Hi, our gait lab wants to find out how an exoskeleton's frame itself affects the person inside it. For that we need an unpowered research exoskeleton for hips and knees, with three hip axes and one knee axis per leg, held on at thigh, calf and ankle. Feet stay free for the force plates. We build it ourselves for our own studies, two a year at most, and change settings between wearers, so hand tools should be enough.

Wearers are around 1.78 m and 80 kg. Hip to knee is 400 to 480 mm and hip centres are 170 to 190 mm apart. Hip height varies by ±15 mm, and hip depth and side offset by ±10 mm. Girths are 500 to 550 mm at the thigh, 310 to 360 at the calf and 250 to 300 at the ankle. Hips need 100° forward, 20° back, 20° out, 10° in, and rotation of 25° out and 5° in about the wearer's real hip. Knees go from straight to 90°. Each joint's end stop must take 30 N m, and we must be able to lock each hip axis for comparison runs. Cuffs should be able to give a little, or be locked. Total mass 8 kg at most. It's used indoors, with sweat, and has to fit between treadmill handrails 750 mm apart when the wearer stands straight. What touches the leg must come off for washing.

The left calf and ankle cuffs carry our six-axis force sensors: 45 mm across, 16 mm thick, six M3 threads and two 3 mm dowel holes on a 38 mm circle in each face, rated 290 N and 10 N m. The amplifiers stay on the bench. The university workshop has welding, printers, lathes, a sheet laser, mills and a sewing corner. Firms nearby do casting, moulding, forging, gears, heat treatment and coatings, and the usual catalogues deliver.

**Design reasoning**

**What the loads are**

With no motor, I size each joint for a leg running into its stop: the brief's 30 N m. I also apply 30 N m across each joint, because one axis at its stop tilts the bearings of the next. At the thigh cuff's side bar, 208 mm below the hip, 30 N m is 144 N. At the calf cuff's, 138 mm below the knee, it is 217 N, if that cuff takes everything. The cuffs' middles hang 17.5 mm lower, so these figures err on the safe side.

With the feet free, the frame's weight hangs on the trunk. A moulded pelvis corset would be stiffer, but it fits one person. I take a trekking backpack's harness without its bag, because it already adjusts and spreads load. A plate behind the cloth and a stiffener in front of it squeeze the padded panel between them. Eight rivets also tie the plate to the hip belt.

**Turning about a hip that cannot be reached**

Flexion and abduction are simple: one housing 140 mm beside the hip centre and one 150 mm behind it, each with its axis through that centre. Rotation needs an upright axis through the same point, inside the wearer. A plain hinge 150 mm behind the hip would carry the frame's hip centre 2 × 150 × sin 12.5° = 65 mm off the wearer's at 25°. A curved rail has the right centre, but its fixed radius can't follow hip depth and side offset.

I choose a double parallelogram: two links run outward from the abduction lever, and two run forward to the flexion lever. Each link is a tongue in a channelled sleeve, with its screw in one of five holes 7 mm apart. That gives ±14 mm, and a pair can't slip out of parallel.

The links' pins stand 40 mm apart. At 30° of rotation the links are 40 × cos 30° = 35 mm apart, so 30 N m puts about 870 N in each. At the end of rotation a link lies on a polyurethane pad 13.5 mm from its pin. If one pad takes all, that 6 mm pin sees 30 / 0.0135 = 2.2 kN, or 39 MPa in double shear, and a tongue can bend sideways with the whole 30 N m. At a screw hole it has 84 mm³, which makes 359 MPa, so the links are 7075. At the inward end the same moment pries on the rear link's M4 clamping lever, 8 mm from the sleeve's end, with 30 / 0.008 = 3.75 kN. Tilt loads the bushes most. If two links share 30 N m, each eye passes 15 N m through two bushes about 10 mm apart, which is 1.5 kN on 6 × 8 mm, or 31 MPa. Flanged bronze-backed PTFE bushes, ordered for 140 MPa, bear that and need no grease near clothing.

**One cartridge for six joints**

A single narrow bearing can't hold tilt. I put two sealed 7200 angular contact bearings back to back with a 2.5 mm spacer. Their pressure centres lie 28.5 mm apart, so 30 N m gives 1.05 kN on each, against a static rating of 3.35 kN. Abduction, flexion and knee all use this set, so there is one shaft, one cap and one set of rings to make.

The stop post stands 32.5 mm from the axis and sees 30 / 0.0325 = 920 N. A polyurethane sleeve meets the load first, and the steel collar takes over after 1 mm. With the force 6 mm above the collar, the hollow 8 mm stem sees 5.5 N m over 41 mm³, or 134 MPa. Impacts come on top, so I use 42CrMo4.

At the hip, two dogs set the range in index holes, mostly 15° apart. A dog's 3 mm pin at 25.2 mm radius carries 1.19 kN, or 168 MPa in shear, which a steel dowel bears. Set against the post from both sides, the dogs lock the axis. A detent pin through the links' corner locks rotation straight ahead. The knee needs no setting, so two fixed posts meet its housing's neck.

**Back frame**

Two uprights, 50 mm apart, slide in a saddle under one clamp bar. Tightened to 4 N m, the M6 grip gives 4 / (0.2 × 0.006) = 3.3 kN. The rails reach 36 mm above and below it, so they hold 120 N m of tipping, against 60 from both hips. Each upright is 10 × 22 mm, fluted to a 4 mm web. Sideways, 30 N m over about 220 mm³ gives 136 MPa, within 6061's 240.

Two 12 mm width rods carry each leg. Their flanges are drawn onto the upright with 6.7 kN and stay shut up to 23 N m; each sees 15. A set screw in each rod's groove ends the width setting, so a leg can't slide off.

**Legs and cuffs**

One telescoping tube would need a key to keep hip and knee parallel. Twin 14 mm rods in twin 18 mm tubes, 32 mm apart, do that by themselves. Bent sideways, each rod takes 15 N m over 120 mm³, or 125 MPa. I make the rods of 7075 for margin; the tubes see about 70 and can be 6061. Both are hard anodised for sliding. At the longest setting, 50 mm of rod is still guided in the tube.

Each cuff hangs from a square side bar and a cross bar, which set its depth and side offset. A slotted hanger lets it slide ±10 mm and swivel ±15° until one nut locks both. The sensor's 16 mm comes out of the lug's length, so a sensed cuff sits where a plain one does. The sensor leads are tied along the bars and coiled on the left calf's side bar, with their plugs fixed at the end of that calf's cross bar.

**Making two a year**

At this volume tooling never pays. Housings, levers and links are milled from 7075 bar, with inside corners that an ordinary cutter reaches, and clamps are bores with a 1.5 mm slit. Flat plates are laser cut, and shafts, posts and rings are turned. The cuff shells would need a mould for each size, so I print them in PA12 with ribs, bosses and screw seats in one piece. Bearings, bushes, link pins, polyurethane sleeves and fasteners are bought.

The joint cartridges are put together on their own: first bearing, shaft and spacers, second bearing, dogs and cap. Each then goes on its lever. The harness gets its plates and saddle, then the back frame, the abduction joints, the bushed links, the legs and the cuffs. Pads peel off hook tape for washing, which also uncovers the cuff screws.

**Against the brief**

The main changes named below are not yet in the model: it still has the stops' load path sized for 30 N m, a clamping lever on the rear link, and no side stops on the left calf cuff.

- Volume of two a year: met, no tooling.
- Hip ranges: met by the stops, at 120° forward, 30° back, 24° out, 15° in, and rotation 30° out and 10° in. From about 112° forward the thigh pad presses on the hip belt. At the narrowest width and full abduction, the flexion lever brushes loose shoulder webbing, and with the frame fully raised it just touches the hip belt.
- Knee: met by the stops, 0 to 100°. With the calf cuff slid and swivelled fully toward the knee, I expect contact at about 97°. That is too near the asked 90° for an estimate, so this position has to be worked out.
- Stops at 30 N m: met by calculation for flexion, abduction and knee, to be tested. Rotation isn't shown: the rear link's lever must give way to a high-tensile screw preloaded for the 3.75 kN, and the notch at the tongue's hole has to be worked out. Strength against misuse is missed, as the margin is thin: at the ankle cuff, about 720 mm below the hip, a 42 N pull already makes 30 N m. Before anyone wears the frame, the load of a stumble or a helper's tug has to be worked out and the stops' load path sized for it, first the link tongues, which stand at 359 of 7075's roughly 500 MPa.
- Locking each hip axis: met, in 15° steps for flexion. Abduction locks only at 0° or 15° in, and rotation only straight ahead. The posts' sleeves let a locked flexion or abduction axis give up to 1.8° each way under load.
- Hip to knee: met, 390 to 490 mm. The twin rods are the soft spot. I estimate that 30 N m of rotation with the knee bent twists the thigh link 4.9° at its longest, of which 0.7° stays. To be tested.
- Hip spacing 167 to 197 mm, height ±20 mm, depth and side offset ±14 mm: met as settings. Beyond 9.5 mm outward, the thigh cuff's clamp overhangs the end of its cross bar, which must become 5 mm longer. Shortening the outward links brings the flexion lever closer to the belt by as much, and in the raised position named above it already touches at their middle setting. Clearance at the asked 20° out, with hips 170 mm apart, 15 mm up and 10 mm inward, has to be worked out, and the lever or belt cut back if it fails; full abduction with the shortest links is then to be tested.
- Girths: the padded shells are round at 528, 339 and 276 mm. I expect them to take the asked ranges; to be tried on wearers.
- Cuffs that give or lock: met, with ±10 mm and ±15°, or locked against 13 N m. The shells may bend 3 to 7 mm at full side load by estimate, and twice that if one arm takes it all.
- Sensors: the interface is met, the rating missed unless the cuffs share. A side load of 217 N on the calf cuff alone, 75.5 mm from the sensor's middle, is 16 N m against 10. Shared equally with the ankle, it is 71 N and 5.4 N m. Before runs with sensors fitted, the left calf cuff needs a stop on each side of its shell, carried by the lug, that takes over before the sensor sees 10 N m; what passes through the stops goes unmeasured. How stiff they must be, and where they clear the strap's free end, the sensor's lead and the thigh of a bent leg, has to be worked out. The shell's give is only an estimate, so their gap is to be set by the sensor's reading.
- Width: met. The coiled sensor leads reach 322 mm to the left and the bars 301 to the right, 623 in all, and the widest hip settings add 40.
- Sweat: to be tested. The aluminium is anodised. Plain steel link pins and steel-backed bushes may rust, so the pins are hardened stainless and the PTFE bushes bronze-backed. The bronze is to be tested in its anodised eyes, because wet with sweat it can corrode the aluminium.
- Feet free, nothing powered worn except the sensors' bridges, washable pads, hand tools: met.
- Mass: missed. I budgeted 7.9 kg, but harness 1.5, back frame 0.8, hip chains and leg links 5.2, cuffs 1.1 and sensors 0.2 come to about 8.8. The ribbed cuffs, uprights, steel posts, dogs, locks and metal-backed bushes are most of the excess. I keep them because they carry the side loads, the stops and the locking. Giving up the locking would save at most 0.14 kg of dogs, screws and pins, less the fixed stops that the hips would then need; legs of fixed length would save about 0.6. Can the lab accept 8.8 kg and what the stronger stops and the calf cuff's stops add, or would it rather give up the locking, the legs' length setting and further settings to reach 8?

design.py (build123d, millimetres) builds the pieces and their assembly, and ends with product, the parts list, where each made piece names the folder of its shop programs. Its other words: bodies: what moves as one, the first standing still; joins: how the copies of a body hold; joints: a tree, each at 0 in the pose drawn; stops: copies that meet at the end of a range; loops: pins that close a linkage; cables: drawn only; order: each copy with the way it comes from, and how far; show: about six seconds of the product at work; stands: false if it is held, hung or bolted down; yearly: how many are made in a year; spec: the ratings, loads, sizes and flows of such a product; tolerances: datums, sizes and fits that matter, by piece. Part 1 of 3:

FILE: design.py
"""Passive modular hip and knee research exoskeleton: three hip axes, one knee axis and three cuffs a leg."""

import math
from collections import defaultdict

from build123d import *


# ---------------------------------------------------------------- skeleton and stance
HIP_Z = 714  # above the lowest edge of the ankle cuffs
HIP_SPACING = 185
HIP_BEHIND, HIP_BESIDE = 150, 140  # hip centre to the middle of the abduction and of the flexion housing
THIGH = 420
ABDUCTION, ROTATION, FLEXION = 19, 12, 4
ADDUCTION_MAX, ABDUCTION_MAX = 15, 24
ROTATION_OUT, ROTATION_IN = 30, 10
EXTENSION_MAX, FLEXION_MAX = 30, 120
KNEE_MAX = 100
HEIGHT_TRAVEL = 20  # to each side
WIDTH_IN, WIDTH_OUT = 9, 6  # of each hip
CUFF_TRAVEL, CUFF_SWIVEL = 10, 15  # to each side

# ---------------------------------------------------------------- shop standards
PITCH = {3: 0.5, 4: 0.7, 5: 0.8, 6: 1.0}
CLEAR = {3: 3.4, 4: 4.5, 5: 5.5, 6: 6.6}
COUNTERBORE_D, COUNTERBORE_DEPTH = 10, 5.5  # for M5 cap screws
DRILL_POINT = 140
LEAD_IN = 0.5
BLEND = 3.5
SLIT = 1.5
DOWEL_PRESS = 0.01  # off the H7 hole of an m6 dowel
SLIDING = 0.06
WASHER_T = {4: 0.8, 6: 1.6}  # ISO 7089

# ---------------------------------------------------------------- joint cartridge: z is the axis and points outward
# Two sealed angular contact bearings 7200 (ISO 15, C0 3.35 kN) stand back to back. Their pressure centres lie 28.5 apart,
# so that a tilt of 34 N m puts 1.2 kN on each
BEARING_BORE, BEARING_D, BEARING_W = 10, 30, 9
BEARING_SEAT_D = BEARING_D - 0.02  # N7
HOUSING_T, FACE_T = 22, 6
BOSS_D, BARREL_D = 55, 44
LIP_D, LIP_T = 25.5, 1.8
SECTOR_R, SECTOR_ANGLE, SLOT_ANGLE = 41, 120, 105
STOP_R, STOP_SLOT = 32.5, 8.4
NECK_W, NECK_UNDER_W = 38, 24
FORK_W, FORK_FROM, FORK_TO, FORK_R = 54, 37, 62, 4
NOTCH_W, NOTCH_DEPTH = 10, 10
SOCKET_DEPTH, PINCH_AT, SLIT_FROM, HIP_SLIT_FROM = 22, 44.5, 30, 22
PINCH_BORE_D, PINCH_BORE_DEPTH = 11, 6  # for an M6 cap screw, which is tightened to 10 N m
TAIL_W, TAIL_TO = 44, 47
TAIL_UNDER_W, TAIL_SOCKET, TAIL_PINCH_AT, TAIL_SLIT_FROM, TAIL_STOP_AT = 37, 30, 40, 24, 37
CAP_T, CAP_CIRCLE, CAP_SINK = 3, 36, 6.8
SPACER_D, SPACER_L, COLLAR_L = 15, 2.5, 3.7
OUTER_SPACER_D, OUTER_SPACER_BORE = BEARING_D - 0.1, 25
LEVER_T, LEVER_W, LEVER_HUB_D, LEVER_WINDOW, EAR_W = 10, 34, 26, (17, 22), 17
SHAFT_D, SHAFT_HEAD_D, SHAFT_HEAD_T, SHAFT_L = 9.99, 16, 3, 41
SHAFT_THREAD_L, SHAFT_PITCH, SHAFT_SOCKET, SHAFT_SOCKET_DEPTH, SHAFT_BORE = 9, 1, 5, 5, 5.1
POST_D, POST_PRESS, POST_SEAT_L, POST_COLLAR_D, POST_COLLAR_L = 10, 0.03, 9, 14, 6
POST_STEM_D, POST_STEM_L, POST_BORE, POST_ROOT_R = 8, 13, 5, 0.8
POST_OFFSET = 45  # degrees from the hip lever's middle
BUFFER_D, BUFFER_L = 16, 12
INDEX_R, INDEX_STEP, INDEX_HOLE, INDEX_DEPTH = 25.2, 15, 3.1, 4  # blind holes behind the sector
DOG_R, DOG_H, DOG_PLAY, DOG_PIN_D, DOG_PIN_L, DOG_PIN_SEAT = 37.5, 16, 0.1, 3, 10, 6.5
KNEE_ARM_W, KNEE_BRIDGE_TO, KNEE_BLEND = 28, 46, 4.5
KNEE_FORK_FROM, KNEE_SLIT_FROM, KNEE_PINCH_AT, KNEE_NOTCH_DEPTH = 34, 38, 51, 4
MARKER_D, MARKER_AT, MARKER_BASE_D, MARKER_STEM_D = 8, 10, 14, 4

OUTER = HOUSING_T / 2
SEAT = OUTER - LIP_T
CAP_FACE = SEAT - 2 * BEARING_W - SPACER_L  # 0.3 proud of the housing, so that the cap clamps the outer rings
LEVER_FACE = CAP_FACE - COLLAR_L
LEVER_BACK = LEVER_FACE - LEVER_T
DOG_AHEAD = 2 * INDEX_STEP  # from the post to a dog that it touches
DOG_HALF_ANGLE = DOG_AHEAD - math.degrees(math.asin(BUFFER_D / 2 / STOP_R))
ABDUCTION_DOGS = (POST_OFFSET - 90 + ADDUCTION_MAX + DOG_AHEAD, POST_OFFSET - 90 - ABDUCTION_MAX - DOG_AHEAD)
FLEXION_DOGS = (-POST_OFFSET - EXTENSION_MAX - DOG_AHEAD, -POST_OFFSET + FLEXION_MAX + DOG_AHEAD)
# Index holes to each side of the sector's middle. The last is that of the full range, so that no dog can be set beyond it.
ABDUCTION_INDEX = [*range(0, 90, INDEX_STEP), -ABDUCTION_DOGS[1] - ABDUCTION_MAX / 2, -ABDUCTION_DOGS[1]]
FLEXION_INDEX = range(0, SLOT_ANGLE + 1, INDEX_STEP)
KNEE_POST_ANGLE = math.degrees(math.asin((NECK_UNDER_W + BUFFER_D) / 2 / STOP_R))

# ---------------------------------------------------------------- double parallelogram of the hip's rotation
LINK_ABOVE = 58  # above the hip centre
LEVER_PINS = (-19, 21)  # from the housing's middle
LINK_H, LINK_W = 16, 14
CLEVIS_H, CLEVIS_GAP, CLEVIS_END_W = 30, 18.2, 15
CLEVIS_ROOT, CLEVIS_THROAT = 22, 14  # before the first pin
PIN_D, PIN_HEAD_D, PIN_HEAD_T, PIN_END = 6, 9, 1.5, 2.5  # g6 in H7 holes
CLIP_GROOVE, CLIP_D, CLIP_T, CLIP_PLAY = 4, 9, 0.7, 0.1  # DIN 6799
BUSH_D, BUSH_L, BUSH_FLANGE_D, BUSH_FLANGE_T = 8, 8, 12, 1
BUSH_ROOT_R = 1  # the most that ISO 3547 allows under the flange; both mouths of an eye are chamfered for it
BUMPER_W, BUMPER_T, BUMPER_FROM = 14, 3, 6.5
LOCK_AT, LOCK_PARK_AT, LOCK_LUG_W, LOCK_HOLE, LOCK_KNOB_D, LOCK_KNOB_H = 17, 27.5, 12, 6.1, 9, 12  # from the corner's rear pin
SLEEVE_L, CHANNEL_FROM, CHANNEL_R, LINK_SCREW_AT = 80, 22, 4.5, 72
TONGUE_H, TONGUE_T, TONGUE_FROM, LINK_HOLES, LINK_STEP, LINK_HOLE = 12, 8, 44, 5, 7, 4.1
EYE_FROM, EYE_TAPER, REAR_OVERHANG = 104, 7, 12

OUT_NEAR, OUT_FAR = (HIP_BESIDE + z for z in LEVER_PINS)
BACK_NEAR, BACK_FAR = (HIP_BEHIND + z for z in LEVER_PINS)

# ---------------------------------------------------------------- leg links: x forward, y up the leg, z outward
ROD_D, ROD_WALL, ROD_SPACING = 14, 1, 32
ROD_L, THIGH_ROD_L, KNEE_ROD_L = 160, 195, 115
TUBE_D, TUBE_WALL, THIGH_TUBE_L, SHANK_TUBE_L = 18, 1, 190, 140
GUIDE_D, GUIDE_L, GUIDE_EDGE, GUIDE_SPAN = 15.8, 10, 0.3, 40
BLOCK_L, BLOCK_T, BLOCK_R, BLOCK_PINCH_AT = 66, 22, 2, 28.5
YOKE_H, YOKE_SEAT, YOKE_PINCH = 16, 8, 8  # seat and pinch screw
THIGH_YOKE_AT, SHANK_YOKE_AT = 107, 160
THIGH_TIE_L, SHANK_TIE_L, TIE_END = 235, 170, 7
CLAMP_H, CLAMP_WALL, CLAMP_EAR_H = 30, 2, 10

ROD_FROM = FORK_TO - SOCKET_DEPTH
THIGH_LONGER = ROD_FROM + THIGH_ROD_L - GUIDE_SPAN - GUIDE_L - (THIGH_YOKE_AT + YOKE_H - YOKE_SEAT)
THIGH_SHORTER = THIGH - 2 * ROD_FROM - THIGH_ROD_L - KNEE_ROD_L

# ---------------------------------------------------------------- cuff brackets and cuffs
BAR, BAR_WALL, BAR_L, BAR_PLAY = 15, 1, 170, 0.1
THIGH_BAR_L = 190  # its cuff can go 11 further back with the whole cap on the bar
BAR_SCREW_AT = 11.5
BAR_CAP_L, BAR_CAP_T, BAR_FLOOR = 32, 17, 3
CROSS_W, CROSS_FLOOR, CROSS_R, CROSS_POST_L, CROSS_SCREW_AT = 30, 4, 3.5, 29, 11.3
SPIGOT_W, SPIGOT_L, SPIGOT_SCREW_AT = BAR - 2 * BAR_WALL - 0.2, 20, 10
PLUG_HEAD_T, PLUG_L = 2, 4
HANGER_W, HANGER_T, HANGER_H, HANGER_GAP, HANGER_GAP_R = 24, 16, 50, 12.06, 3.5
HANGER_PIN_AT, HANGER_SLOT, HANGER_BORE = 25, 6.2, 10
LUG_TONGUE, LUG_TONGUE_D, LUG_BEHIND, LUG_COLLAR_D, LUG_COLLAR_T, LUG_TAPER = 12, 20, 8, 24, 2, 10
LUG_STEM_D, LUG_BORE, LUG_FLANGE_D, LUG_FLANGE_T, LUG_REACH, LUG_CIRCLE = 14, 10, 32, 5, 50, 24
CUFF_PIN_D, CUFF_PIN_HEAD_D, CUFF_PIN_HEAD_T, CUFF_PIN_L, CUFF_PIN_THREAD_L = 6, 12, 5, 34, 11
CUFF_PIN_SOCKET, CUFF_PIN_SOCKET_DEPTH = 4, 2.8
# Each face of a 45 mm six-axis sensor has six M3 threads and two 3 mm dowel holes on a circle of 38
SENSOR_D, SENSOR_T, SENSOR_CIRCLE, SENSOR_THREAD, SENSOR_DOWEL_D, SENSOR_DOWEL_L = 45, 16, 38, 5, 3, 8
SENSOR_FLANGE_T, SENSOR_BOSS_D, SENSOR_SEAT_D, SENSOR_OUTLET_AT = 4, 49, 7.5, 6
SENSOR_PILOT, SENSOR_PILOT_DEPTH = 3.1, 4.5  # for the dowels, which are bonded into the sensor and clock it within 0.2 degrees
SHELL_T, SHELL_H, SHELL_ANGLE, SHELL_R = 2.2, 68, 230, 10
SHELL_BOSS_D, SHELL_SEAT, SHELL_SEAT_T, SHELL_SEAT_D = 40, 2.5, 5, 10
SPINE_T, SPINE_ANGLE = 4.5, 40  # the back is thicker round the boss, and fades out to each side
# 30 N m at the hip press sideways on the cuffs with 130 to 165 N: 12 MPa in the ribs when both arms share it, 23 when one arm takes all.
RIB_W, RIB_ANGLE, THIGH_RIB_T, SHANK_RIB_T = 6, 110, 15, 12  # a rib along each rim, deepest at the back
WAIST_H, WAIST_ANGLE, WAIST_END = 48, 18, 48  # the thigh cuff is trimmed at the back, where the calf's bar comes when the knee bends
PAD_T, PAD_ANGLE, PAD_START = 6, 350, 65
PAD_TAPE_T, PAD_TAPE_W, PAD_TAPE_START, PAD_TAPE_ANGLE = 1, 38, 112, 30
STRAP_W, STRAP_T, STRAP_START, STRAP_WRAP, STRAP_BEND_R = 50, 1.5, -115, 30, 15
HOOK_T, HOOK_START = 1.5, 68
RIVET_D, RIVET_HOLE, RIVET_GRIP, RIVET_SPACING, RIVET_BEHIND = 4, 4.2, 3.5, 26, 15
# name: inside radius of the shell, free end of the strap, place below the joint, offset inboard of the link
# The padded cuffs take girths of 480 to 565, 300 to 375 and 240 to 310. At full knee flexion the calf's hanger stays 91 from the thigh's axis.
CUFFS = {"Thigh": (90, 68, 208, 115), "Calf": (60, 58, 138, 98), "Ankle": (50, 52, 284, 92)}

CROSS_BAR_L = BAR_L - HANGER_W
LUG_SHOULDER = (HANGER_T / 2 + math.sqrt(LUG_COLLAR_D**2 - HANGER_GAP**2) / 2 * math.sin(math.radians(CUFF_SWIVEL))) / math.cos(math.radians(CUFF_SWIVEL))
STRAP_RIVETS = [(-RIVET_SPACING / 2, 0), (RIVET_SPACING / 2, 0), (0, RIVET_BEHIND)]  # along the leg, and degrees behind the cuff's inner side

# ---------------------------------------------------------------- back frame: heights are above the hip centres
PACK_Y, PANEL_T = -105, 4.5
PLATE_W, PLATE_H, PLATE_T, PLATE_R, PLATE_Z = 176, 108, 2.5, 3, 119
PLATE_SLOT_X, PLATE_SLOT_W, PLATE_SLOT_L, PLATE_SLOT_Z = 68, 10, 36, (-29, 19)
PLATE_ROW_X, PLATE_ROW_PITCH, PLATE_ROW = 80, 12, 8
PLATE_EYE_X, PLATE_EYE_D, PLATE_EYE_Z = 12, 12, 31
STIFFENER_W, STIFFENER_H, STIFFENER_T, STIFFENER_R, STIFFENER_WINDOW, CLINCH_HOLE = 130, 90, 3, 8, (56, 50), 7.1
PATCH_T, CLINCH_L, CLOTH_HOLE = 2, 8, 7.5
PANEL_NIP = STIFFENER_T + PANEL_T + PATCH_T - CLINCH_L  # plate and stiffener squeeze the padded panel by a third before they meet on the standoffs
BELT_RIVETS = [(x, way * k * PLATE_ROW_PITCH) for x in (-PLATE_ROW_X, PLATE_ROW_X) for way in (-1, 1) for k in (1.5, 2.5)]  # from the plate's middle
BELT_RIVET_GRIP, BELT_DIMPLE_D = 12, 10
MOUNT_Z, MOUNT_X, MOUNT_SPACING = 112, 44, 70
STANDOFF_W, STANDOFF_T, STANDOFF_L = 14, 21.5, 86
STANDOFF_ARCH, STANDOFF_BRIDGE, STANDOFF_TOP_L, STANDOFF_SEAT = 32, 11, 44, 6  # its feet are low, to let the hip levers pass
SADDLE_W, SADDLE_H, SADDLE_T, SADDLE_GROOVE, SADDLE_SCREWS, SADDLE_R = 104, 37, 12, 4, 24, 4
SADDLE_WAIST_W, SADDLE_WAIST_H = 28, 18
SADDLE_RAIL_L, SADDLE_BLEND = 72, 4.5  # behind the uprights
KEEPER_D, KEEPER_L, KEEPER_THREAD_L, KEEPER_HOLE = 5, 30, 8, 5.3
CLAMP_BAR_L, CLAMP_BAR_H, CLAMP_BAR_T, CLAMP_BAR_GROOVE = 100, 14, 12, 2
GRIP_D, GRIP_L, GRIP_THREAD, STUD_L = 15, 45, 17, 55
GRIP_SOCKET, GRIP_SOCKET_DEPTH = 6, 8
UPRIGHT_T, UPRIGHT_W, UPRIGHT_FROM, UPRIGHT_TO, UPRIGHT_SPACING = 10, 22, -29, 212, 50
FLUTE_W, FLUTE_FROM, FLUTE_TO = 9, 34, 202
FLUTE_DEPTH = 3  # from each side
FOOT_T, FOOT_L = 15, 36  # each upright is thicker between the braces
KEY_D, KEY_L, KEY_GROOVE_W, KEY_GROOVE_DEPTH = 4, 10, 4.2, 4.5
KEY_HOLE, KEY_SEAT = KEY_D - DOWEL_PRESS, 6
BRACE_T, BRACE_AT, BRACE_SCREWS = 8, 23, 11
WIDTH_ROD_D, WIDTH_ROD_L, WIDTH_ROD_SPACING = 12, 46.5, 22
WIDTH_ROD_SEAT, WIDTH_SEAT_GAP, WIDTH_ROD_RELIEF, WIDTH_ROD_THREAD, WIDTH_SCREW_L = 10, 0.5, 8, 22, 25
WIDTH_FLANGE_D, WIDTH_FLANGE_T, WIDTH_ROOT_R = 18, 3, 0.8
WIDTH_GROOVE_DEPTH, WIDTH_STOP_L, WIDTH_STOP_SUNK = 1.8, 6, 0.5
WIDTH_STOP_AT = (HIP_SPACING - UPRIGHT_SPACING - UPRIGHT_T) / 2 - TAIL_STOP_AT + WIDTH_ROD_SEAT  # from the rod's foot

# ---------------------------------------------------------------- harness
PACK_W, PACK_TO, PACK_R = 274, 552, 22
PACK_FOOT = [(50, 50), (56, 64), (92, 64), (PACK_W / 2, 108)]
PACK_FLAT, PACK_BENDS, PACK_RUNS = 190, ((150, 11), (400, -21)), (135, 64)  # the back's curve: radius and angle of each bend, and the straight after it
BACK_PAD_T, BACK_PAD_W, BACK_PAD_FROM, BACK_PAD_LAST, BACK_PAD_R = 10, 286, 166, 2, 20
CROSS_STRAP_W, CROSS_STRAP_FOOT, CROSS_STRAP_TOP = 32, 50, 66
TAB_W, TAB_L = 30, 30
RAIL_D, RAIL_L, RAIL_Y = 12, 320, -124
SHOULDER = [(-140, 520), (-77, 536), (-28, 543), (33, 518), (75, 466), (91, 393), (86, 312)]
SHOULDER_T, SHOULDER_W, SHOULDER_X_TOP, SHOULDER_X_END, STERNUM_Z = 16, 58, 84, 112, 345
WEBBING_W, WEBBING_T = 20, 2
WEBBING = [(112, 78, 320), (150, 44, 272), (166, -8, 222), (156, -52, 170), (149, -62, 140)]
WEBBING_TAIL = [(151, -58, 152), (151, -62, 70), (153, -66, 10), (157, -90, -50), (160, -108, -92)]
HIP_BELT_W, HIP_BELT_FRONT, HIP_BELT_R, HIP_BELT_T = 310, 146, 108, 10
PAD_FRONT = PACK_Y + PANEL_T + BACK_PAD_T
HIP_BELT_SIDE = [(PAD_FRONT, 88), (-45, 76), (55, 76), (115, 122), (150, 128), (150, 170), (110, 170), (30, 184), (PAD_FRONT, 184)]
HIP_BELT_ROOT = [(67, 72), (95, 72), (BACK_PAD_W / 2, 120), (BACK_PAD_W / 2, BACK_PAD_FROM - 1), (67, BACK_PAD_FROM - 1)]
POCKET_SIDE, POCKET_T = [(36, 98), (82, 98), (108, 132), (108, 160), (22, 170)], 3
SEAM_W, SEAM_DEPTH, PACK_SEAM_IN, PACK_SEAM_Z, POCKET_SEAM_IN = 2.5, 1.5, 18, (200, 460), 5
ADJUSTER_W, ADJUSTER_L, ADJUSTER_T = 27, 32, 4
SHOULDER_ADJUSTERS, HIP_BELT_ADJUSTER = ((112, 0.1), (96, 0.4)), (-22, 140)  # across and along the shoulder strap; y and z on the belt
BELT_SPAN, BELT_FRONT, BELT_R = 344, 144, 120
BELT_T, BELT_W, BELT_TOP, BELT_DROP = 2, 40, 63, 8
BELT_LAP_ANGLE, BELT_LAP_L = 30, 24  # the riveted lap, ahead of the right hip


# ================================================================ features
def polar(radius, angle):
    """A point so many degrees from +y toward +x."""
    return radius * math.sin(math.radians(angle)), radius * math.cos(math.radians(angle))


def face_at(origin, outward, x=(1, 0, 0)):
    return Plane(origin, x_dir=x, z_dir=outward)


def top(z):
    return Plane.XY.offset(z)


def under(z):
    return face_at((0, 0, z), (0, 0, -1))


def pair(spacing, y=0):
    return [(-spacing / 2, y), (spacing / 2, y)]


def hole(face, spots, d, depth, lead_in=0, point=False):
    """Holes into a face, with a chamfered mouth or a drill's point."""
    down = (Align.CENTER, Align.CENTER, Align.MAX)
    with Locations(*[face.location * Pos(*spot) for spot in spots]):
        Cylinder(d / 2, depth, align=down, mode=Mode.SUBTRACT)
        if lead_in:
            Cone(d / 2, d / 2 + lead_in, lead_in, align=down, mode=Mode.SUBTRACT)
        if point:
            with Locations((0, 0, -depth)):
                Cone(0, d / 2, d / 2 / math.tan(math.radians(DRILL_POINT / 2)), align=down, mode=Mode.SUBTRACT)


def blind_thread(face, spots, d, depth):
    hole(face, spots, d, depth)
    hole(face, spots, d - PITCH[d], depth + 3 * PITCH[d], point=True)


def block(x, y, z, mode=Mode.ADD):
    with Locations((sum(x) / 2, sum(y) / 2, sum(z) / 2)):
        Box(x[1] - x[0], y[1] - y[0], z[1] - z[0], mode=mode)


def about(size):
    return -size / 2, size / 2


def both_sides(edge):
    return [*edge, *[(-x, y) for x, y in reversed(edge)]]


def layer(sketch, z0, z1, mode=Mode.ADD):
    extrude(top(z0) * sketch, z1 - z0, dir=(0, 0, 1), mode=mode)


def rounded(width, height, radius):
    with BuildSketch() as outline:
        RectangleRounded(width, height, radius)
    return outline.sketch


def hollow_corners(sketch):
    """The sharp inside corners of an outline that is being sketched."""
    face = sketch.face()
    return [v for v in face.outer_wire().vertices() if sum(face.is_inside(Vector(v) + Vector(*polar(0.2, a))) for a in range(1, 360, 10)) > 19]


def turned(profile, roots=(), radius=0):
    """A solid of revolution about z from (diameter, z) corners; those among roots are rounded."""
    with BuildPart() as part:
        with BuildSketch(Plane.XZ):
            section = Polygon(*[(d / 2, z) for d, z in profile], align=None)
            if roots:
                fillet([section.vertices().sort_by_distance((d / 2, z, 0))[0] for d, z in roots], radius)
        revolve(axis=Axis.Z)
    return part.part


def hexagon(flats):
    with BuildSketch() as outline:
        RegularPolygon(flats / 2, 6, major_radius=False)
    return outline.sketch


def key_socket(z, flats, depth):
    """A hexagon socket, broached from a hole that leaves room for the chips."""
    layer(hexagon(flats), z - depth, z, Mode.SUBTRACT)
    hole(top(z), [(0, 0)], flats + 0.1, depth + 0.2, point=True)


def ring(d, bore, length, edge=0):
    if not edge:
        return turned([(bore, 0), (d, 0), (d, length), (bore, length)])
    return turned([(bore, 0), (d - 2 * edge, 0), (d, edge), (d, length - edge), (d - 2 * edge, length), (bore, length)])


def arc_band(inner, outer, start, sweep):
    """Part of a ring, counter-clockwise from start."""
    with BuildSketch() as band:
        with BuildLine():
            a, b = CenterArc((0, 0), inner, start, sweep), CenterArc((0, 0), outer, start, sweep)
            Line(a @ 0, b @ 0)
            Line(a @ 1, b @ 1)
        make_face()
    return band.sketch


# ================================================================ joint cartridge
def fork_outline(way, start=FORK_FROM, notch=NOTCH_DEPTH):
    """The two prongs that take the leg rods, toward +y or -y."""
    with BuildSketch() as fork:
        with Locations((0, way * (start + FORK_TO) / 2)):
            RectangleRounded(FORK_W, FORK_TO - start, FORK_R)
        with Locations((0, way * (FORK_TO + NOTCH_DEPTH - notch))):
            SlotOverall(2 * NOTCH_DEPTH, NOTCH_W, rotation=90, mode=Mode.SUBTRACT)
    return fork.sketch


def housing_outline(head, neck, tail):
    """Head, neck and tail; head is a diameter, or None for the stop sector."""
    with BuildSketch() as outline:
        if head:
            Circle(head / 2)
        else:
            with BuildLine():
                rim = CenterArc((0, 0), SECTOR_R, 90 - SECTOR_ANGLE, 2 * SECTOR_ANGLE)
                Polyline(rim @ 1, (0, 0), rim @ 0)
            make_face()
            fillet([v for v in outline.vertices() if abs(v.X) > BOSS_D / 2], FORK_R)
        if neck:
            Rectangle(neck, FORK_FROM + FORK_R, align=(Align.CENTER, Align.MAX))
        add(tail)
        fillet(hollow_corners(outline), BLEND)
    return outline.sketch


def rod_clamp(way, end, spacing, d, depth, pinch, slit_from):
    """Two sockets, a slit through both, and the M6 pinch screw between them."""
    hole(face_at((0, way * end, 0), (0, way, 0)), pair(spacing), d, depth, LEAD_IN)
    spot = [(0, way * pinch)]
    hole(top(OUTER), spot, PINCH_BORE_D, PINCH_BORE_DEPTH)
    hole(top(OUTER), spot, CLEAR[6], OUTER)
    hole(top(0), spot, 6, OUTER)
    block(about(2 * SECTOR_R), sorted((way * slit_from, way * end)), about(SLIT), Mode.SUBTRACT)


CAP_SCREWS = [polar(CAP_CIRCLE / 2, a) for a in (0, 120, 240)]


def housing(sector, tails, necks, *clamp):
    """sector: the angles of its index holes, if it has one. tails and necks: of the outer face, and of the barrel under it."""
    with BuildPart() as part:
        layer(housing_outline(None if sector else BOSS_D, necks[0], tails[0]), OUTER - FACE_T, OUTER)
        layer(housing_outline(BARREL_D, necks[1], tails[1]), -OUTER, OUTER - FACE_T)
        if sector:
            with BuildSketch(top(OUTER)):
                with BuildLine(mode=Mode.PRIVATE):
                    path = CenterArc((0, 0), STOP_R, 90 - SLOT_ANGLE, 2 * SLOT_ANGLE)
                SlotArc(path, STOP_SLOT)
            extrude(amount=-FACE_T, mode=Mode.SUBTRACT)
            steps = sorted({180 + way * angle for angle in sector for way in (-1, 1)})
            hole(under(OUTER - FACE_T), [polar(INDEX_R, a) for a in steps], INDEX_HOLE, INDEX_DEPTH, point=True)
        hole(under(-OUTER), [(0, 0)], BEARING_SEAT_D, HOUSING_T - LIP_T, LEAD_IN)  # seat of two 7200 bearings
        hole(top(OUTER), [(0, 0)], LIP_D, LIP_T, LEAD_IN)
        blind_thread(under(-OUTER), [(x, -y) for x, y in CAP_SCREWS], 3, 8)
        rod_clamp(-1, *clamp)
    return part.part


LEG_CLAMP = (FORK_TO, ROD_SPACING, ROD_D, SOCKET_DEPTH, PINCH_AT)


def tail_outline(width):
    with BuildSketch() as tail:
        Rectangle(width, TAIL_TO, align=(Align.CENTER, Align.MAX))
        fillet(tail.vertices().group_by(Axis.Y)[0], 1)
    return tail.sketch


def make_abduction_housing():
    tails = tail_outline(TAIL_W), tail_outline(TAIL_UNDER_W)
    plain = housing(ABDUCTION_INDEX, tails, (0, 0), TAIL_TO, WIDTH_ROD_SPACING, WIDTH_ROD_D, TAIL_SOCKET, TAIL_PINCH_AT, TAIL_SLIT_FROM)
    with BuildPart() as part:
        add(plain)
        hole(top(OUTER), pair(WIDTH_ROD_SPACING, -TAIL_STOP_AT), 4, OUTER)  # for the set screws that end the width setting
    return part.part


def make_flexion_housing():
    return housing(FLEXION_INDEX, [fork_outline(-1)] * 2, (NECK_W, NECK_UNDER_W), *LEG_CLAMP, HIP_SLIT_FROM)


def make_knee_housing():
    return housing((), [fork_outline(-1)] * 2, (NECK_W, NECK_UNDER_W), *LEG_CLAMP, SLIT_FROM)


def web_corners():
    """The web between the lever's two links, as (x, z). The far link lies flat on its flank at the end of inward rotation, the near link at the end of outward rotation."""
    off, reach, flanks = LINK_W / 2 + BUMPER_T, BUMPER_FROM + BUMPER_W, []
    for pin, way, angle in zip(LEVER_PINS, (1, -1), (ROTATION_OUT, ROTATION_IN)):
        sin, cos = polar(1, angle)
        flanks.append([(0, pin + way * off / cos), (reach * cos - off * sin, pin + way * (reach * sin + off * cos))])
    half = [*flanks[1], *flanks[0][::-1]]
    return [*half, *[(-x, z) for x, z in half[2:0:-1]]]


def make_hip_lever():
    """The lever half of a hip joint, with an ear for the stop post on each side and the double clevis of the parallelogram on top."""
    low, high = LINK_ABOVE - CLEVIS_H / 2, LINK_ABOVE + CLEVIS_H / 2
    near, far = LEVER_PINS
    crown, web = face_at((0, high, 0), (0, 1, 0)), [(x, -z) for x, z in web_corners()]
    posts = [polar(STOP_R, a) for a in (-POST_OFFSET, POST_OFFSET)]
    with BuildSketch() as plate:
        Circle(LEVER_HUB_D / 2)
        for post in posts:
            SlotCenterPoint(Vector(post) / 2, post, EAR_W)
        with Locations((0, low)):
            Rectangle(LEVER_W, low - LEVER_W / 2, align=(Align.CENTER, Align.MAX))
        Rectangle(LEVER_HUB_D / 2, low, align=(Align.CENTER, Align.MIN))
        fillet(hollow_corners(plate), BLEND)
        with Locations((0, low)):  # the inner pin's clip is reached through this window
            RectangleRounded(*LEVER_WINDOW, BLEND, align=(Align.CENTER, Align.MAX), mode=Mode.SUBTRACT)
    cheeks = []  # the upper one is rounded toward the wearer; the lower one widens to the plate, into which it carries the links' moments
    for back in ([(CLEVIS_END_W / 2 + BLEND, -LEVER_BACK)], [(LEVER_W / 2, -LEVER_FACE), (LEVER_W / 2, -LEVER_BACK)]):
        with BuildSketch() as cheek:
            Polygon(*both_sides([(CLEVIS_END_W / 2, -far - CLEVIS_END_W / 2), web[1], *back]), align=None)
            for end in (0,) if cheeks else (0, -1):
                fillet(cheek.vertices().group_by(Axis.Y)[end], CLEVIS_END_W / 2)
        cheeks.append(cheek.sketch)
    with BuildSketch() as lozenge:
        Polygon(*web, align=None)
    with BuildPart() as part:
        layer(plate.sketch, LEVER_BACK, LEVER_FACE)
        for start, cheek in zip((0, (CLEVIS_H + CLEVIS_GAP) / 2), cheeks):
            extrude(crown.offset(-start) * cheek, (CLEVIS_H - CLEVIS_GAP) / 2, dir=(0, -1, 0))
        extrude(crown * lozenge.sketch, CLEVIS_H, dir=(0, -1, 0))
        hole(crown, [(0, -near), (0, -far)], PIN_D, CLEVIS_H, LEAD_IN)
        hole(top(LEVER_FACE), [(0, 0)], BEARING_BORE, LEVER_T, LEAD_IN)
        hole(top(LEVER_FACE), posts, POST_D, LEVER_T, POST_ROOT_R)
    return part.part


KNEE_POSTS = (180 - KNEE_POST_ANGLE, 180 + KNEE_POST_ANGLE + KNEE_MAX)  # straight, and fully bent


def make_knee_lever_right():
    """The thigh's half of the knee, cranked so that both links lie in one plane."""
    with BuildSketch() as plate:
        Circle(KNEE_ARM_W / 2)
        Rectangle(KNEE_ARM_W, KNEE_BRIDGE_TO, align=(Align.CENTER, Align.MIN))
        straight, bent = (polar(STOP_R, angle) for angle in KNEE_POSTS)
        for root, post in (((0, 0), straight), ((0, bent[1]), bent)):
            SlotCenterPoint((Vector(root) + Vector(post)) / 2, post, EAR_W)
        fillet(hollow_corners(plate), KNEE_BLEND)
    with BuildPart() as part:
        layer(plate.sketch, LEVER_BACK, -OUTER)
        block(about(4 * STOP_R), (-2 * STOP_R, KNEE_FORK_FROM), (LEVER_FACE, -OUTER), Mode.SUBTRACT)
        layer(fork_outline(1, KNEE_FORK_FROM, KNEE_NOTCH_DEPTH), -OUTER, OUTER)
        rod_clamp(1, FORK_TO, ROD_SPACING, ROD_D, SOCKET_DEPTH, KNEE_PINCH_AT, KNEE_SLIT_FROM)
        hole(top(LEVER_FACE), [(0, 0)], BEARING_BORE, LEVER_T, LEAD_IN)
        hole(top(LEVER_FACE), [polar(STOP_R, a) for a in KNEE_POSTS], POST_D, LEVER_T, POST_ROOT_R)
    return part.part


def make_knee_lever_left():
    with BuildPart() as part:
        add(make_knee_lever_right())
        mirror(about=Plane.YZ, mode=Mode.REPLACE)
    return part.part


def make_bearing_cap():
    with BuildPart() as part:
        with BuildSketch():
            Circle(BARREL_D / 2)
            Circle(LIP_D / 2, mode=Mode.SUBTRACT)
        extrude(amount=CAP_T)
        hole(top(CAP_T), CAP_SCREWS, CLEAR[3], CAP_T, (CAP_SINK - CLEAR[3]) / 2)
    return part.part


def make_joint_shaft():
    """Hollow, with its origin under the head. The end carries M10 x 1."""
    with BuildPart() as part:
        add(turned([(0, SHAFT_HEAD_T), (SHAFT_HEAD_D - 2, SHAFT_HEAD_T), (SHAFT_HEAD_D, SHAFT_HEAD_T - 1), (SHAFT_HEAD_D, 0),
                    (SHAFT_D, 0), (SHAFT_D, 0.8 - SHAFT_L), (SHAFT_D - 1.6, -SHAFT_L), (0, -SHAFT_L)]))
        layer(hexagon(SHAFT_SOCKET), SHAFT_HEAD_T - SHAFT_SOCKET_DEPTH, SHAFT_HEAD_T, Mode.SUBTRACT)
        hole(top(SHAFT_HEAD_T), [(0, 0)], SHAFT_BORE, SHAFT_HEAD_T + SHAFT_L)
    return part.part


SPACER_BORE = BEARING_BORE + 0.1


def make_bearing_spacer():
    """Between the inner rings. It is ground to suit its pair of bearings, for no end play."""
    return ring(SPACER_D, SPACER_BORE, SPACER_L)


def make_outer_spacer():
    """Between the outer rings: the second bearing is pressed up to it."""
    return ring(OUTER_SPACER_D, OUTER_SPACER_BORE, SPACER_L)


def make_shaft_collar():
    return ring(SPACER_D, SPACER_BORE, COLLAR_L)


def make_stop_post():
    """Origin on the lever's face. The seat is pressed in up to the collar, which takes over when the buffer on the stem has given 1 mm."""
    seat, end = POST_D + POST_PRESS, POST_COLLAR_L + POST_STEM_L
    stem = POST_STEM_D - SLIDING
    return turned([(POST_BORE, -POST_SEAT_L), (seat - 2 * LEAD_IN, -POST_SEAT_L), (seat, LEAD_IN - POST_SEAT_L), (seat, 0), (POST_COLLAR_D, 0), (POST_COLLAR_D, POST_COLLAR_L),
                   (stem, POST_COLLAR_L), (stem, end - LEAD_IN), (stem - 2 * LEAD_IN, end), (POST_BORE, end)], [(seat, 0), (stem, POST_COLLAR_L)], POST_ROOT_R)


def make_stop_dog():
    """Origin on the joint's axis, under the sector. It hugs the barrel, its pin stands in an index hole, and a screw through the arc slot keeps it there.
    One dog ends the range on each side of the post; set against the post from both sides, they lock the axis."""
    sector = arc_band(BARREL_D / 2 + DOG_PLAY, DOG_R, 90 - DOG_HALF_ANGLE, 2 * DOG_HALF_ANGLE)
    with BuildPart() as part:
        layer(sector, -DOG_H, 0)
        hole(top(0), [(0, STOP_R)], 5, DOG_H)
        hole(top(0), [(0, INDEX_R)], DOG_PIN_D - DOWEL_PRESS, DOG_PIN_SEAT, 0.3, point=True)
    return part.part


# ================================================================ parallelogram links: x is upright, y along, z the open side
def link_side(start, end):
    """A length of link seen from above, with a round end about its last pin."""
    with BuildSketch() as side:
        with Locations((end, 0)):
            Circle(LINK_W / 2)
        with Locations(((start + end) / 2, 0)):
            Rectangle(abs(end - start), LINK_W)
    return Plane.YZ * side.sketch


def bush_seats(pins):
    for way in (1, -1):
        hole(face_at((way * LINK_H / 2, 0, 0), (way, 0, 0), (0, 1, 0)), [(y, 0) for y in pins], BUSH_D, LINK_H, BUSH_ROOT_R)


def make_link_sleeve():
    with BuildPart() as part:
        extrude(link_side(SLEEVE_L, 0), LINK_H / 2, both=True)
        with BuildSketch(top(LINK_W / 2)):
            with Locations((0, CHANNEL_FROM)):
                RectangleRounded(TONGUE_H, SLEEVE_L, CHANNEL_R, align=(Align.CENTER, Align.MIN))
        extrude(amount=-TONGUE_T, mode=Mode.SUBTRACT)
        bush_seats([0])
        hole(top(LINK_W / 2), [(0, LINK_SCREW_AT)], 4, LINK_W)
    return part.part


def tongue(pins, clevis, overhang=0):
    """The thin half of a link, with eyes or a clevis at the given pins. The screw stands in one of a row of holes, so that two links are set alike and can't slip."""
    half, end = (TONGUE_H - SLIDING) / 2, pins[-1] + overhang + LINK_W
    high, start = (CLEVIS_H / 2, pins[0] - CLEVIS_ROOT) if clevis else (LINK_H / 2, EYE_FROM)
    edge = [(half, TONGUE_FROM), (half, start - (0 if clevis else EYE_TAPER)), (high, start), (high, end)]
    with BuildSketch() as outline:
        Polygon(*edge, *[(-x, y) for x, y in reversed(edge)], align=None)
        fillet([v for v in outline.vertices() if abs(v.Y - edge[1][1]) < 0.01 and abs(v.X) < half + 0.01], BLEND)
        if clevis:
            fillet([v for v in outline.vertices() if abs(v.Y - start) < 0.01 and abs(v.X) > high - 0.01], FORK_R)
            with Locations((0, pins[0] - CLEVIS_THROAT)):
                RectangleRounded(CLEVIS_GAP, end, BLEND, align=(Align.CENTER, Align.MIN), mode=Mode.SUBTRACT)
        with Locations((0, LINK_SCREW_AT)):
            with GridLocations(1, LINK_STEP, 1, LINK_HOLES):
                Circle(LINK_HOLE / 2, mode=Mode.SUBTRACT)
    with BuildPart() as part:
        layer(outline.sketch, *about(LINK_W))
        extrude(link_side(TONGUE_FROM, pins[-1] + overhang), CLEVIS_H, both=True, mode=Mode.INTERSECT)
        block(about(CLEVIS_H), (0, start), (-LINK_W / 2, LINK_W / 2 - TONGUE_T), Mode.SUBTRACT)
        if clevis:
            hole(Plane.YZ.offset(high), [(y, 0) for y in pins], PIN_D, CLEVIS_H, LEAD_IN)
        else:
            bush_seats(pins)
    return part.part


def make_front_tongue():
    return tongue([OUT_NEAR], clevis=False)


def make_rear_tongue():
    """Its lug lies between the inner link's cheeks: with the lock pin through both, the hip's rotation is locked straight ahead."""
    plain = tongue([OUT_NEAR, OUT_FAR], clevis=False, overhang=REAR_OVERHANG)
    with BuildPart() as part:
        add(plain)
        block(about(LINK_H), [OUT_NEAR + v for v in about(LOCK_LUG_W)], (-LOCK_AT - LOCK_LUG_W / 2, -LINK_W / 2))
        hole(Plane.YZ.offset(LINK_H / 2), [(OUT_NEAR, -LOCK_AT)], LOCK_HOLE, LINK_H, LEAD_IN)
    return part.part


def make_inner_tongue():
    """With one hole in which the lock pin locks, and one in which it is parked."""
    plain = tongue([BACK_NEAR, BACK_FAR], clevis=True)
    with BuildPart() as part:
        add(plain)
        hole(Plane.YZ.offset(CLEVIS_H / 2), [(BACK_FAR - at, 0) for at in (LOCK_AT, LOCK_PARK_AT)], PIN_D, CLEVIS_H, LEAD_IN)
    return part.part


def make_outer_tongue():
    return tongue([BACK_FAR], clevis=True)


# ================================================================ leg links
def make_leg_rod():
    return ring(ROD_D - SLIDING, ROD_D - 2 * ROD_WALL, ROD_L)


def make_thigh_rod():
    return ring(ROD_D - SLIDING, ROD_D - 2 * ROD_WALL, THIGH_ROD_L)


def make_knee_rod():
    return ring(ROD_D - SLIDING, ROD_D - 2 * ROD_WALL, KNEE_ROD_L)


def make_thigh_tube():
    return ring(TUBE_D - SLIDING, TUBE_D - 2 * TUBE_WALL, THIGH_TUBE_L)


def make_shank_tube():
    return ring(TUBE_D - SLIDING, TUBE_D - 2 * TUBE_WALL, SHANK_TUBE_L)


def make_rod_guide():
    """Guides a rod's end in its tube, and stops it at the yoke."""
    with BuildPart() as part:
        add(ring(GUIDE_D, 0, GUIDE_L, GUIDE_EDGE))
        for end in (top(GUIDE_L), under(0)):
            hole(end, [(0, 0)], ROD_D, GUIDE_L, GUIDE_EDGE)
    return part.part


def twin_clamp(outline, low, high, bore, pinch_y):
    """A block on both rods or tubes, slit at each end, with a hole for the tie rod."""
    foot = face_at((0, low, 0), (0, -1, 0))
    layer(outline, *about(BLOCK_T))
    hole(foot, pair(ROD_SPACING), bore, high - low, LEAD_IN)
    hole(foot, [(0, 0)], CLEAR[5], high - low)
    side = face_at((0, pinch_y, BLOCK_T / 2), (0, 0, 1))
    hole(side, pair(2 * BLOCK_PINCH_AT), 4, BLOCK_T)
    hole(side, pair(2 * BLOCK_PINCH_AT), CLEAR[4], BLOCK_T / 2)
    for ends in ((ROD_SPACING / 2, BLOCK_L), (-BLOCK_L, -ROD_SPACING / 2)):
        block(ends, (low, high), about(SLIT), Mode.SUBTRACT)


def make_yoke():
    """Clamps the rods and the tubes' ends, both in H7 bores. Each screw stands at the step, so that it pinches both alike, and is tightened to 2.2 N m."""
    with BuildPart() as part:
        twin_clamp(Pos(0, -YOKE_H / 2) * rounded(BLOCK_L, YOKE_H, BLOCK_R), -YOKE_H, 0, ROD_D, -YOKE_PINCH)
        hole(face_at((0, -YOKE_H, 0), (0, -1, 0)), pair(ROD_SPACING), TUBE_D, YOKE_SEAT, LEAD_IN)
    return part.part


def link_clamp(bore):
    """Its ears lie above the side bar, so that their screws are reached from outside."""
    half, ear = ROD_SPACING / 2 + bore / 2 + CLAMP_WALL, CLAMP_H / 2 - CLAMP_EAR_H
    with BuildSketch() as outline:
        Polygon(*both_sides([(half, -CLAMP_H / 2), (half, ear), (BLOCK_L / 2, ear), (BLOCK_L / 2, CLAMP_H / 2)]), align=None)
        fillet(hollow_corners(outline), BLEND)
        fillet([v for v in outline.vertices() if abs(v.X) > BLOCK_L / 2 - 0.01 or v.Y < 0], 1.5)
    with BuildPart() as part:
        twin_clamp(outline.sketch, *about(CLAMP_H), bore, BAR_SCREW_AT)
        hole(top(BLOCK_T / 2), [(0, -BAR_SCREW_AT), (0, BAR_SCREW_AT)], 4, BLOCK_T / 2)
    return part.part


def make_tube_clamp():
    return link_clamp(TUBE_D)


def make_rod_clamp():
    return link_clamp(ROD_D)


# ================================================================ cuff brackets
# The screws of link clamps, bar caps and cross clamps are tightened to 1 N m, which the walls of tubes and bars bear.
def make_bar_cap():
    """Its channel, along x, presses on a bar that lies below z = 0."""
    with BuildPart() as part:
        layer(rounded(BAR_CAP_L, CLAMP_H, CROSS_R), BAR_FLOOR - BAR_CAP_T, BAR_FLOOR)
        block(about(BAR_CAP_L), about(BAR + BAR_PLAY), (-BAR_CAP_T, 0), Mode.SUBTRACT)
        hole(top(BAR_FLOOR), [(0, -BAR_SCREW_AT), (0, BAR_SCREW_AT)], CLEAR[4], BAR_CAP_T)
    return part.part


def make_cross_clamp():
    """One of two like halves. Their four posts keep the crossing bars square, and their floors squeeze them."""
    edge, at = (BAR + BAR_PLAY) / 2, CROSS_SCREW_AT
    with BuildPart() as part:
        layer(rounded(CROSS_W, CROSS_W, CROSS_R), -CROSS_POST_L, CROSS_FLOOR)
        for x, y in (((-CROSS_W, edge), (-edge, CROSS_W)), ((-edge, CROSS_W), (-CROSS_W, edge))):
            block(x, y, (-CROSS_POST_L, 0), Mode.SUBTRACT)
        hole(top(CROSS_FLOOR), [(at, -at), (-at, at)], CLEAR[4], CROSS_FLOOR)
        blind_thread(under(-CROSS_POST_L), [(at, -at), (-at, at)], 4, 11)
    return part.part


def square_tube(length):
    with BuildPart() as part:
        with BuildSketch():
            Rectangle(BAR, BAR)
            Rectangle(BAR - 2 * BAR_WALL, BAR - 2 * BAR_WALL, mode=Mode.SUBTRACT)
        extrude(amount=length)
    return part.part


def make_side_bar():
    return square_tube(BAR_L)


def make_thigh_side_bar():
    return square_tube(THIGH_BAR_L)


def make_cross_bar():
    with BuildPart() as part:
        add(square_tube(CROSS_BAR_L))
        hole(face_at((0, BAR / 2, 0), (0, 1, 0)), [(0, -SPIGOT_SCREW_AT)], CLEAR[4], BAR_WALL)
    return part.part


def make_hanger():
    """A slotted clevis whose square spigot is bonded and screwed into the cross bar. The cuff slides and swivels in it until the pin closes the cheeks on its lug."""
    with BuildPart() as part:
        with BuildSketch(Plane.YZ):
            with Locations((BAR, 0)):
                Rectangle(BAR + HANGER_H, HANGER_W, align=(Align.MAX, Align.CENTER))
            RectangleRounded(2 * HANGER_H, HANGER_GAP, HANGER_GAP_R, align=(Align.MAX, Align.CENTER), mode=Mode.SUBTRACT)
        extrude(amount=HANGER_T / 2, both=True)
        block(about(SPIGOT_W), [BAR / 2 + v for v in about(SPIGOT_W)], (HANGER_W / 2, HANGER_W / 2 + SPIGOT_L))
        chamfer(part.faces().sort_by(Axis.Z)[-1].edges(), 0.3)
        with BuildSketch():
            with Locations((0, -HANGER_PIN_AT)):
                SlotOverall(2 * CUFF_TRAVEL + CUFF_PIN_D, HANGER_SLOT, rotation=90)
        extrude(amount=HANGER_W / 2, both=True, mode=Mode.SUBTRACT)
        hole(under(-HANGER_W / 2), [(0, -BAR / 2)], HANGER_BORE, HANGER_W - 4, point=True)
        hole(face_at((0, BAR, 0), (0, 1, 0)), [(0, -HANGER_W / 2 - SPIGOT_SCREW_AT)], 4, BAR)
    return part.part


LUG_SCREWS = [polar(LUG_CIRCLE / 2, a) for a in (0, 120, 240)]
SENSOR_SCREWS = [polar(SENSOR_CIRCLE / 2, a) for a in range(30, 360, 60)]
SENSOR_DOWELS = [polar(SENSOR_CIRCLE / 2, a) for a in (0, 180)]


def lug(reach, flange_d, flange_t):
    """Origin on the pin, which lies along y. The collar meets the hanger at the ends of the swivel."""
    collar, flange = LUG_SHOULDER + LUG_COLLAR_T, reach - flange_t
    with BuildPart() as part:
        add(turned([(0, -LUG_BEHIND), (LUG_TONGUE_D - 4, -LUG_BEHIND), (LUG_TONGUE_D, 2 - LUG_BEHIND), (LUG_TONGUE_D, LUG_SHOULDER), (LUG_COLLAR_D, LUG_SHOULDER), (LUG_COLLAR_D, collar),
                    (LUG_STEM_D, collar + LUG_TAPER), (LUG_STEM_D, flange), (flange_d, flange), (flange_d, reach), (0, reach)]))
        for flat in ((LUG_TONGUE / 2, LUG_COLLAR_D), (-LUG_COLLAR_D, -LUG_TONGUE / 2)):
            block(about(LUG_COLLAR_D), flat, (-LUG_BEHIND, LUG_SHOULDER), Mode.SUBTRACT)
        hole(face_at((0, LUG_TONGUE / 2, 0), (0, 1, 0)), [(0, 0)], CUFF_PIN_D, LUG_TONGUE)
        hole(top(reach), [(0, 0)], LUG_BORE, reach - collar, point=True)
    return part.part


def make_cuff_lug():
    with BuildPart() as part:
        add(lug(LUG_REACH, LUG_FLANGE_D, LUG_FLANGE_T))
        hole(top(LUG_REACH), LUG_SCREWS, 4, LUG_FLANGE_T)
    return part.part

def make_sensor_lug():
    reach = LUG_REACH - SENSOR_T
    with BuildPart() as part:
        add(lug(reach, SENSOR_D, SENSOR_FLANGE_T))
        hole(top(reach), SENSOR_SCREWS, CLEAR[3], SENSOR_FLANGE_T)
        hole(top(reach), SENSOR_DOWELS, SENSOR_PILOT, SENSOR_FLANGE_T)
    return part.part


def make_cuff_pin():
    """Origin under the head; its end carries M6. Tightened to 6 N m with a key, it locks the cuff against 13 N m."""
    d, threaded = CUFF_PIN_D - SLIDING / 2, CUFF_PIN_THREAD_L - CUFF_PIN_L
    with BuildPart() as part:
        add(turned([(0, CUFF_PIN_HEAD_T), (CUFF_PIN_HEAD_D - 3, CUFF_PIN_HEAD_T), (CUFF_PIN_HEAD_D, CUFF_PIN_HEAD_T - 1.5), (CUFF_PIN_HEAD_D, 0),
                    (d, 0), (d, threaded + 1), (CUFF_PIN_D, threaded), (CUFF_PIN_D, 0.8 - CUFF_PIN_L), (CUFF_PIN_D - 1.6, -CUFF_PIN_L), (0, -CUFF_PIN_L)]))
        key_socket(CUFF_PIN_HEAD_T, CUFF_PIN_SOCKET, CUFF_PIN_SOCKET_DEPTH)
    return part.part


# ================================================================ cuffs: x along the leg, y forward, z outward
def rivet_faces(radius):
    """Where each rivet of a strap passes a radius; z points away from the leg."""
    return [Rot(180 - angle, 0, 0) * Pos(x, 0, radius) for x, angle in STRAP_RIVETS]


def crescent(radius, thick, angle):
    """A bulge behind a radius, which runs out at an angle to each side."""
    with BuildSketch() as bulge:
        with BuildLine():
            side, back = polar(radius, angle)
            rim = ThreePointArc((-back, side), (-radius - thick, 0), (-back, -side))
            Line(rim @ 1, rim @ 0)
        make_face()
    return Plane.YZ * bulge.sketch


def shell_from_behind(radius, shank, inset=0):
    """What lies so far within the shell's rims."""
    full, waist = SHELL_H / 2 - inset, WAIST_H / 2 - inset
    edge = [] if shank else [(waist, polar(radius, WAIST_ANGLE)[0]), (full, polar(radius, WAIST_END)[0])]
    edge += [(full, 2 * radius)]
    with BuildSketch() as outline:
        Polygon(*both_sides([*[(x, -z) for x, z in reversed(edge)], *edge]), align=None)
        fillet(outline.vertices(), 2 * SHELL_R)
    return Plane.XZ * outline.sketch


def cuff_shell(radius, shank):
    """A shank cuff takes either a lug or a force sensor. The thigh cuff has a waist. Two ribs carry the leg's side load round to the boss, and the strap lies between them."""
    outer, boss, rib = radius + SHELL_T, radius + SHELL_SEAT + SHELL_SEAT_T, SHANK_RIB_T if shank else THIGH_RIB_T
    front, middle = outer * math.cos(math.radians(180 - SHELL_ANGLE / 2)) - SHELL_T, face_at((0, 0, 0), (0, 1, 0))
    with BuildPart() as part:
        extrude(crescent(outer, rib, RIB_ANGLE), SHELL_H / 2, both=True)
        extrude(shell_from_behind(radius, shank, RIB_W), 2 * outer, both=True, mode=Mode.SUBTRACT)
        extrude(Plane.YZ * arc_band(radius, outer, 180 - SHELL_ANGLE / 2, SHELL_ANGLE), SHELL_H / 2, both=True)
        extrude(crescent(outer, SPINE_T, SPINE_ANGLE), SHELL_H / 2, both=True)
        extrude(shell_from_behind(radius, shank), 2 * outer, both=True, mode=Mode.INTERSECT)
        layer(Pos(0, front - outer) * rounded(SHELL_H, 2 * outer, SHELL_R), -2 * outer, 2 * outer, Mode.INTERSECT)
        with BuildSketch(face_at((0, -boss, 0), (0, 1, 0))):
            Circle((SENSOR_BOSS_D if shank else SHELL_BOSS_D) / 2)
        extrude(amount=boss / 2)
        extrude(Plane.YZ * arc_band(radius + 1, outer + HOOK_T, STRAP_START, -80 - STRAP_START), STRAP_W / 2 - 3, both=True)  # a land under the rivets
        hole(Plane.YZ.offset(SHELL_H), [(0, 0)], 2 * radius, 2 * SHELL_H)
        hole(middle, LUG_SCREWS, SHELL_SEAT_D, radius + SHELL_SEAT)
        hole(middle, LUG_SCREWS, CLEAR[4], boss)
        if shank:
            hole(middle, SENSOR_SCREWS, SENSOR_SEAT_D, boss - SENSOR_FLANGE_T)
            hole(middle, SENSOR_SCREWS, CLEAR[3], boss)
            hole(face_at((0, -boss, 0), (0, -1, 0)), SENSOR_DOWELS, SENSOR_PILOT, SENSOR_PILOT_DEPTH, point=True)
        for seat in rivet_faces(outer + HOOK_T + STRAP_T - RIVET_GRIP):
            hole(Plane(seat), [(0, 0)], 2 * RIVET_D, RIVET_GRIP)
            hole(Plane(seat * FLIP), [(0, 0)], RIVET_HOLE, RIVET_GRIP)
    return part.part


def cuff_pad(radius, shank):
    """Loop-faced foam. It peels off the hook tapes in the shell, for washing and to reach the screws."""
    with BuildPart() as part:
        extrude(Plane.YZ * arc_band(radius - PAD_T, radius, PAD_START, PAD_ANGLE), SHELL_H / 2, both=True)
        for way in () if shank else (-1, 1):
            waist = arc_band(radius / 2, 2 * radius, 180 - WAIST_ANGLE, 2 * WAIST_ANGLE)
            extrude(Plane.YZ.offset(way * WAIST_H / 2) * waist, SHELL_H, dir=(way, 0, 0), mode=Mode.SUBTRACT)
    return part.part


def hook_tape(radius):
    """Bonded to the shell's outer side."""
    outer = radius + SHELL_T
    with BuildPart() as part:
        extrude(Plane.YZ * arc_band(outer, outer + HOOK_T, HOOK_START, 90 + STRAP_WRAP - HOOK_START), STRAP_W / 2, both=True)
    return part.part


def pad_tape(radius):
    """Hook tape, bonded into the shell on each side of the screws. The pad is pressed onto it."""
    with BuildPart() as part:
        extrude(Plane.YZ * arc_band(radius - PAD_TAPE_T, radius, PAD_TAPE_START, PAD_TAPE_ANGLE), PAD_TAPE_W / 2, both=True)
    return part.part


def cuff_strap(radius, free):
    """Loop-faced webbing, riveted to the shell's inner side. It is drawn round the leg and pressed onto the hook tape, and its free end stands off to the rear."""
    inner = radius + SHELL_T + HOOK_T
    z, y = polar(inner + STRAP_T + STRAP_BEND_R, 90 + STRAP_WRAP)
    with BuildSketch() as section:
        add(arc_band(inner, inner + STRAP_T, STRAP_START, 90 + STRAP_WRAP - STRAP_START))
        add(Pos(y, z) * arc_band(STRAP_BEND_R, STRAP_BEND_R + STRAP_T, 270, STRAP_WRAP))
        with Locations((y, z - STRAP_BEND_R)):
            Rectangle(free, STRAP_T, align=(Align.MAX, Align.MAX))
    with BuildPart() as part:
        extrude(Plane.YZ * section.sketch, STRAP_W / 2, both=True)
        for seat in rivet_faces(inner + 2 * STRAP_T):
            hole(Plane(seat), [(0, 0)], RIVET_HOLE, 3 * STRAP_T)
    return part.part


def make_thigh_shell():
    return cuff_shell(CUFFS["Thigh"][0], shank=False)


def make_calf_shell():
    return cuff_shell(CUFFS["Calf"][0], shank=True)


def make_ankle_shell():
    return cuff_shell(CUFFS["Ankle"][0], shank=True)


def make_thigh_pad():
    return cuff_pad(CUFFS["Thigh"][0], shank=False)


def make_calf_pad():
    return cuff_pad(CUFFS["Calf"][0], shank=True)


def make_ankle_pad():
    return cuff_pad(CUFFS["Ankle"][0], shank=True)


def make_thigh_strap():
    return cuff_strap(*CUFFS["Thigh"][:2])


def make_calf_strap():
    return cuff_strap(*CUFFS["Calf"][:2])


def make_ankle_strap():
    return cuff_strap(*CUFFS["Ankle"][:2])


def make_thigh_hook_tape():
    return hook_tape(CUFFS["Thigh"][0])


def make_calf_hook_tape():
    return hook_tape(CUFFS["Calf"][0])


def make_ankle_hook_tape():
    return hook_tape(CUFFS["Ankle"][0])


def make_thigh_pad_tape():
    return pad_tape(CUFFS["Thigh"][0])


def make_calf_pad_tape():
    return pad_tape(CUFFS["Calf"][0])


def make_ankle_pad_tape():
    return pad_tape(CUFFS["Ankle"][0])


# ================================================================ back frame: x across, y up, z to the rear
MOUNT_SCREWS = [(x, y) for x in (-MOUNT_X, MOUNT_X) for y in about(MOUNT_SPACING)]
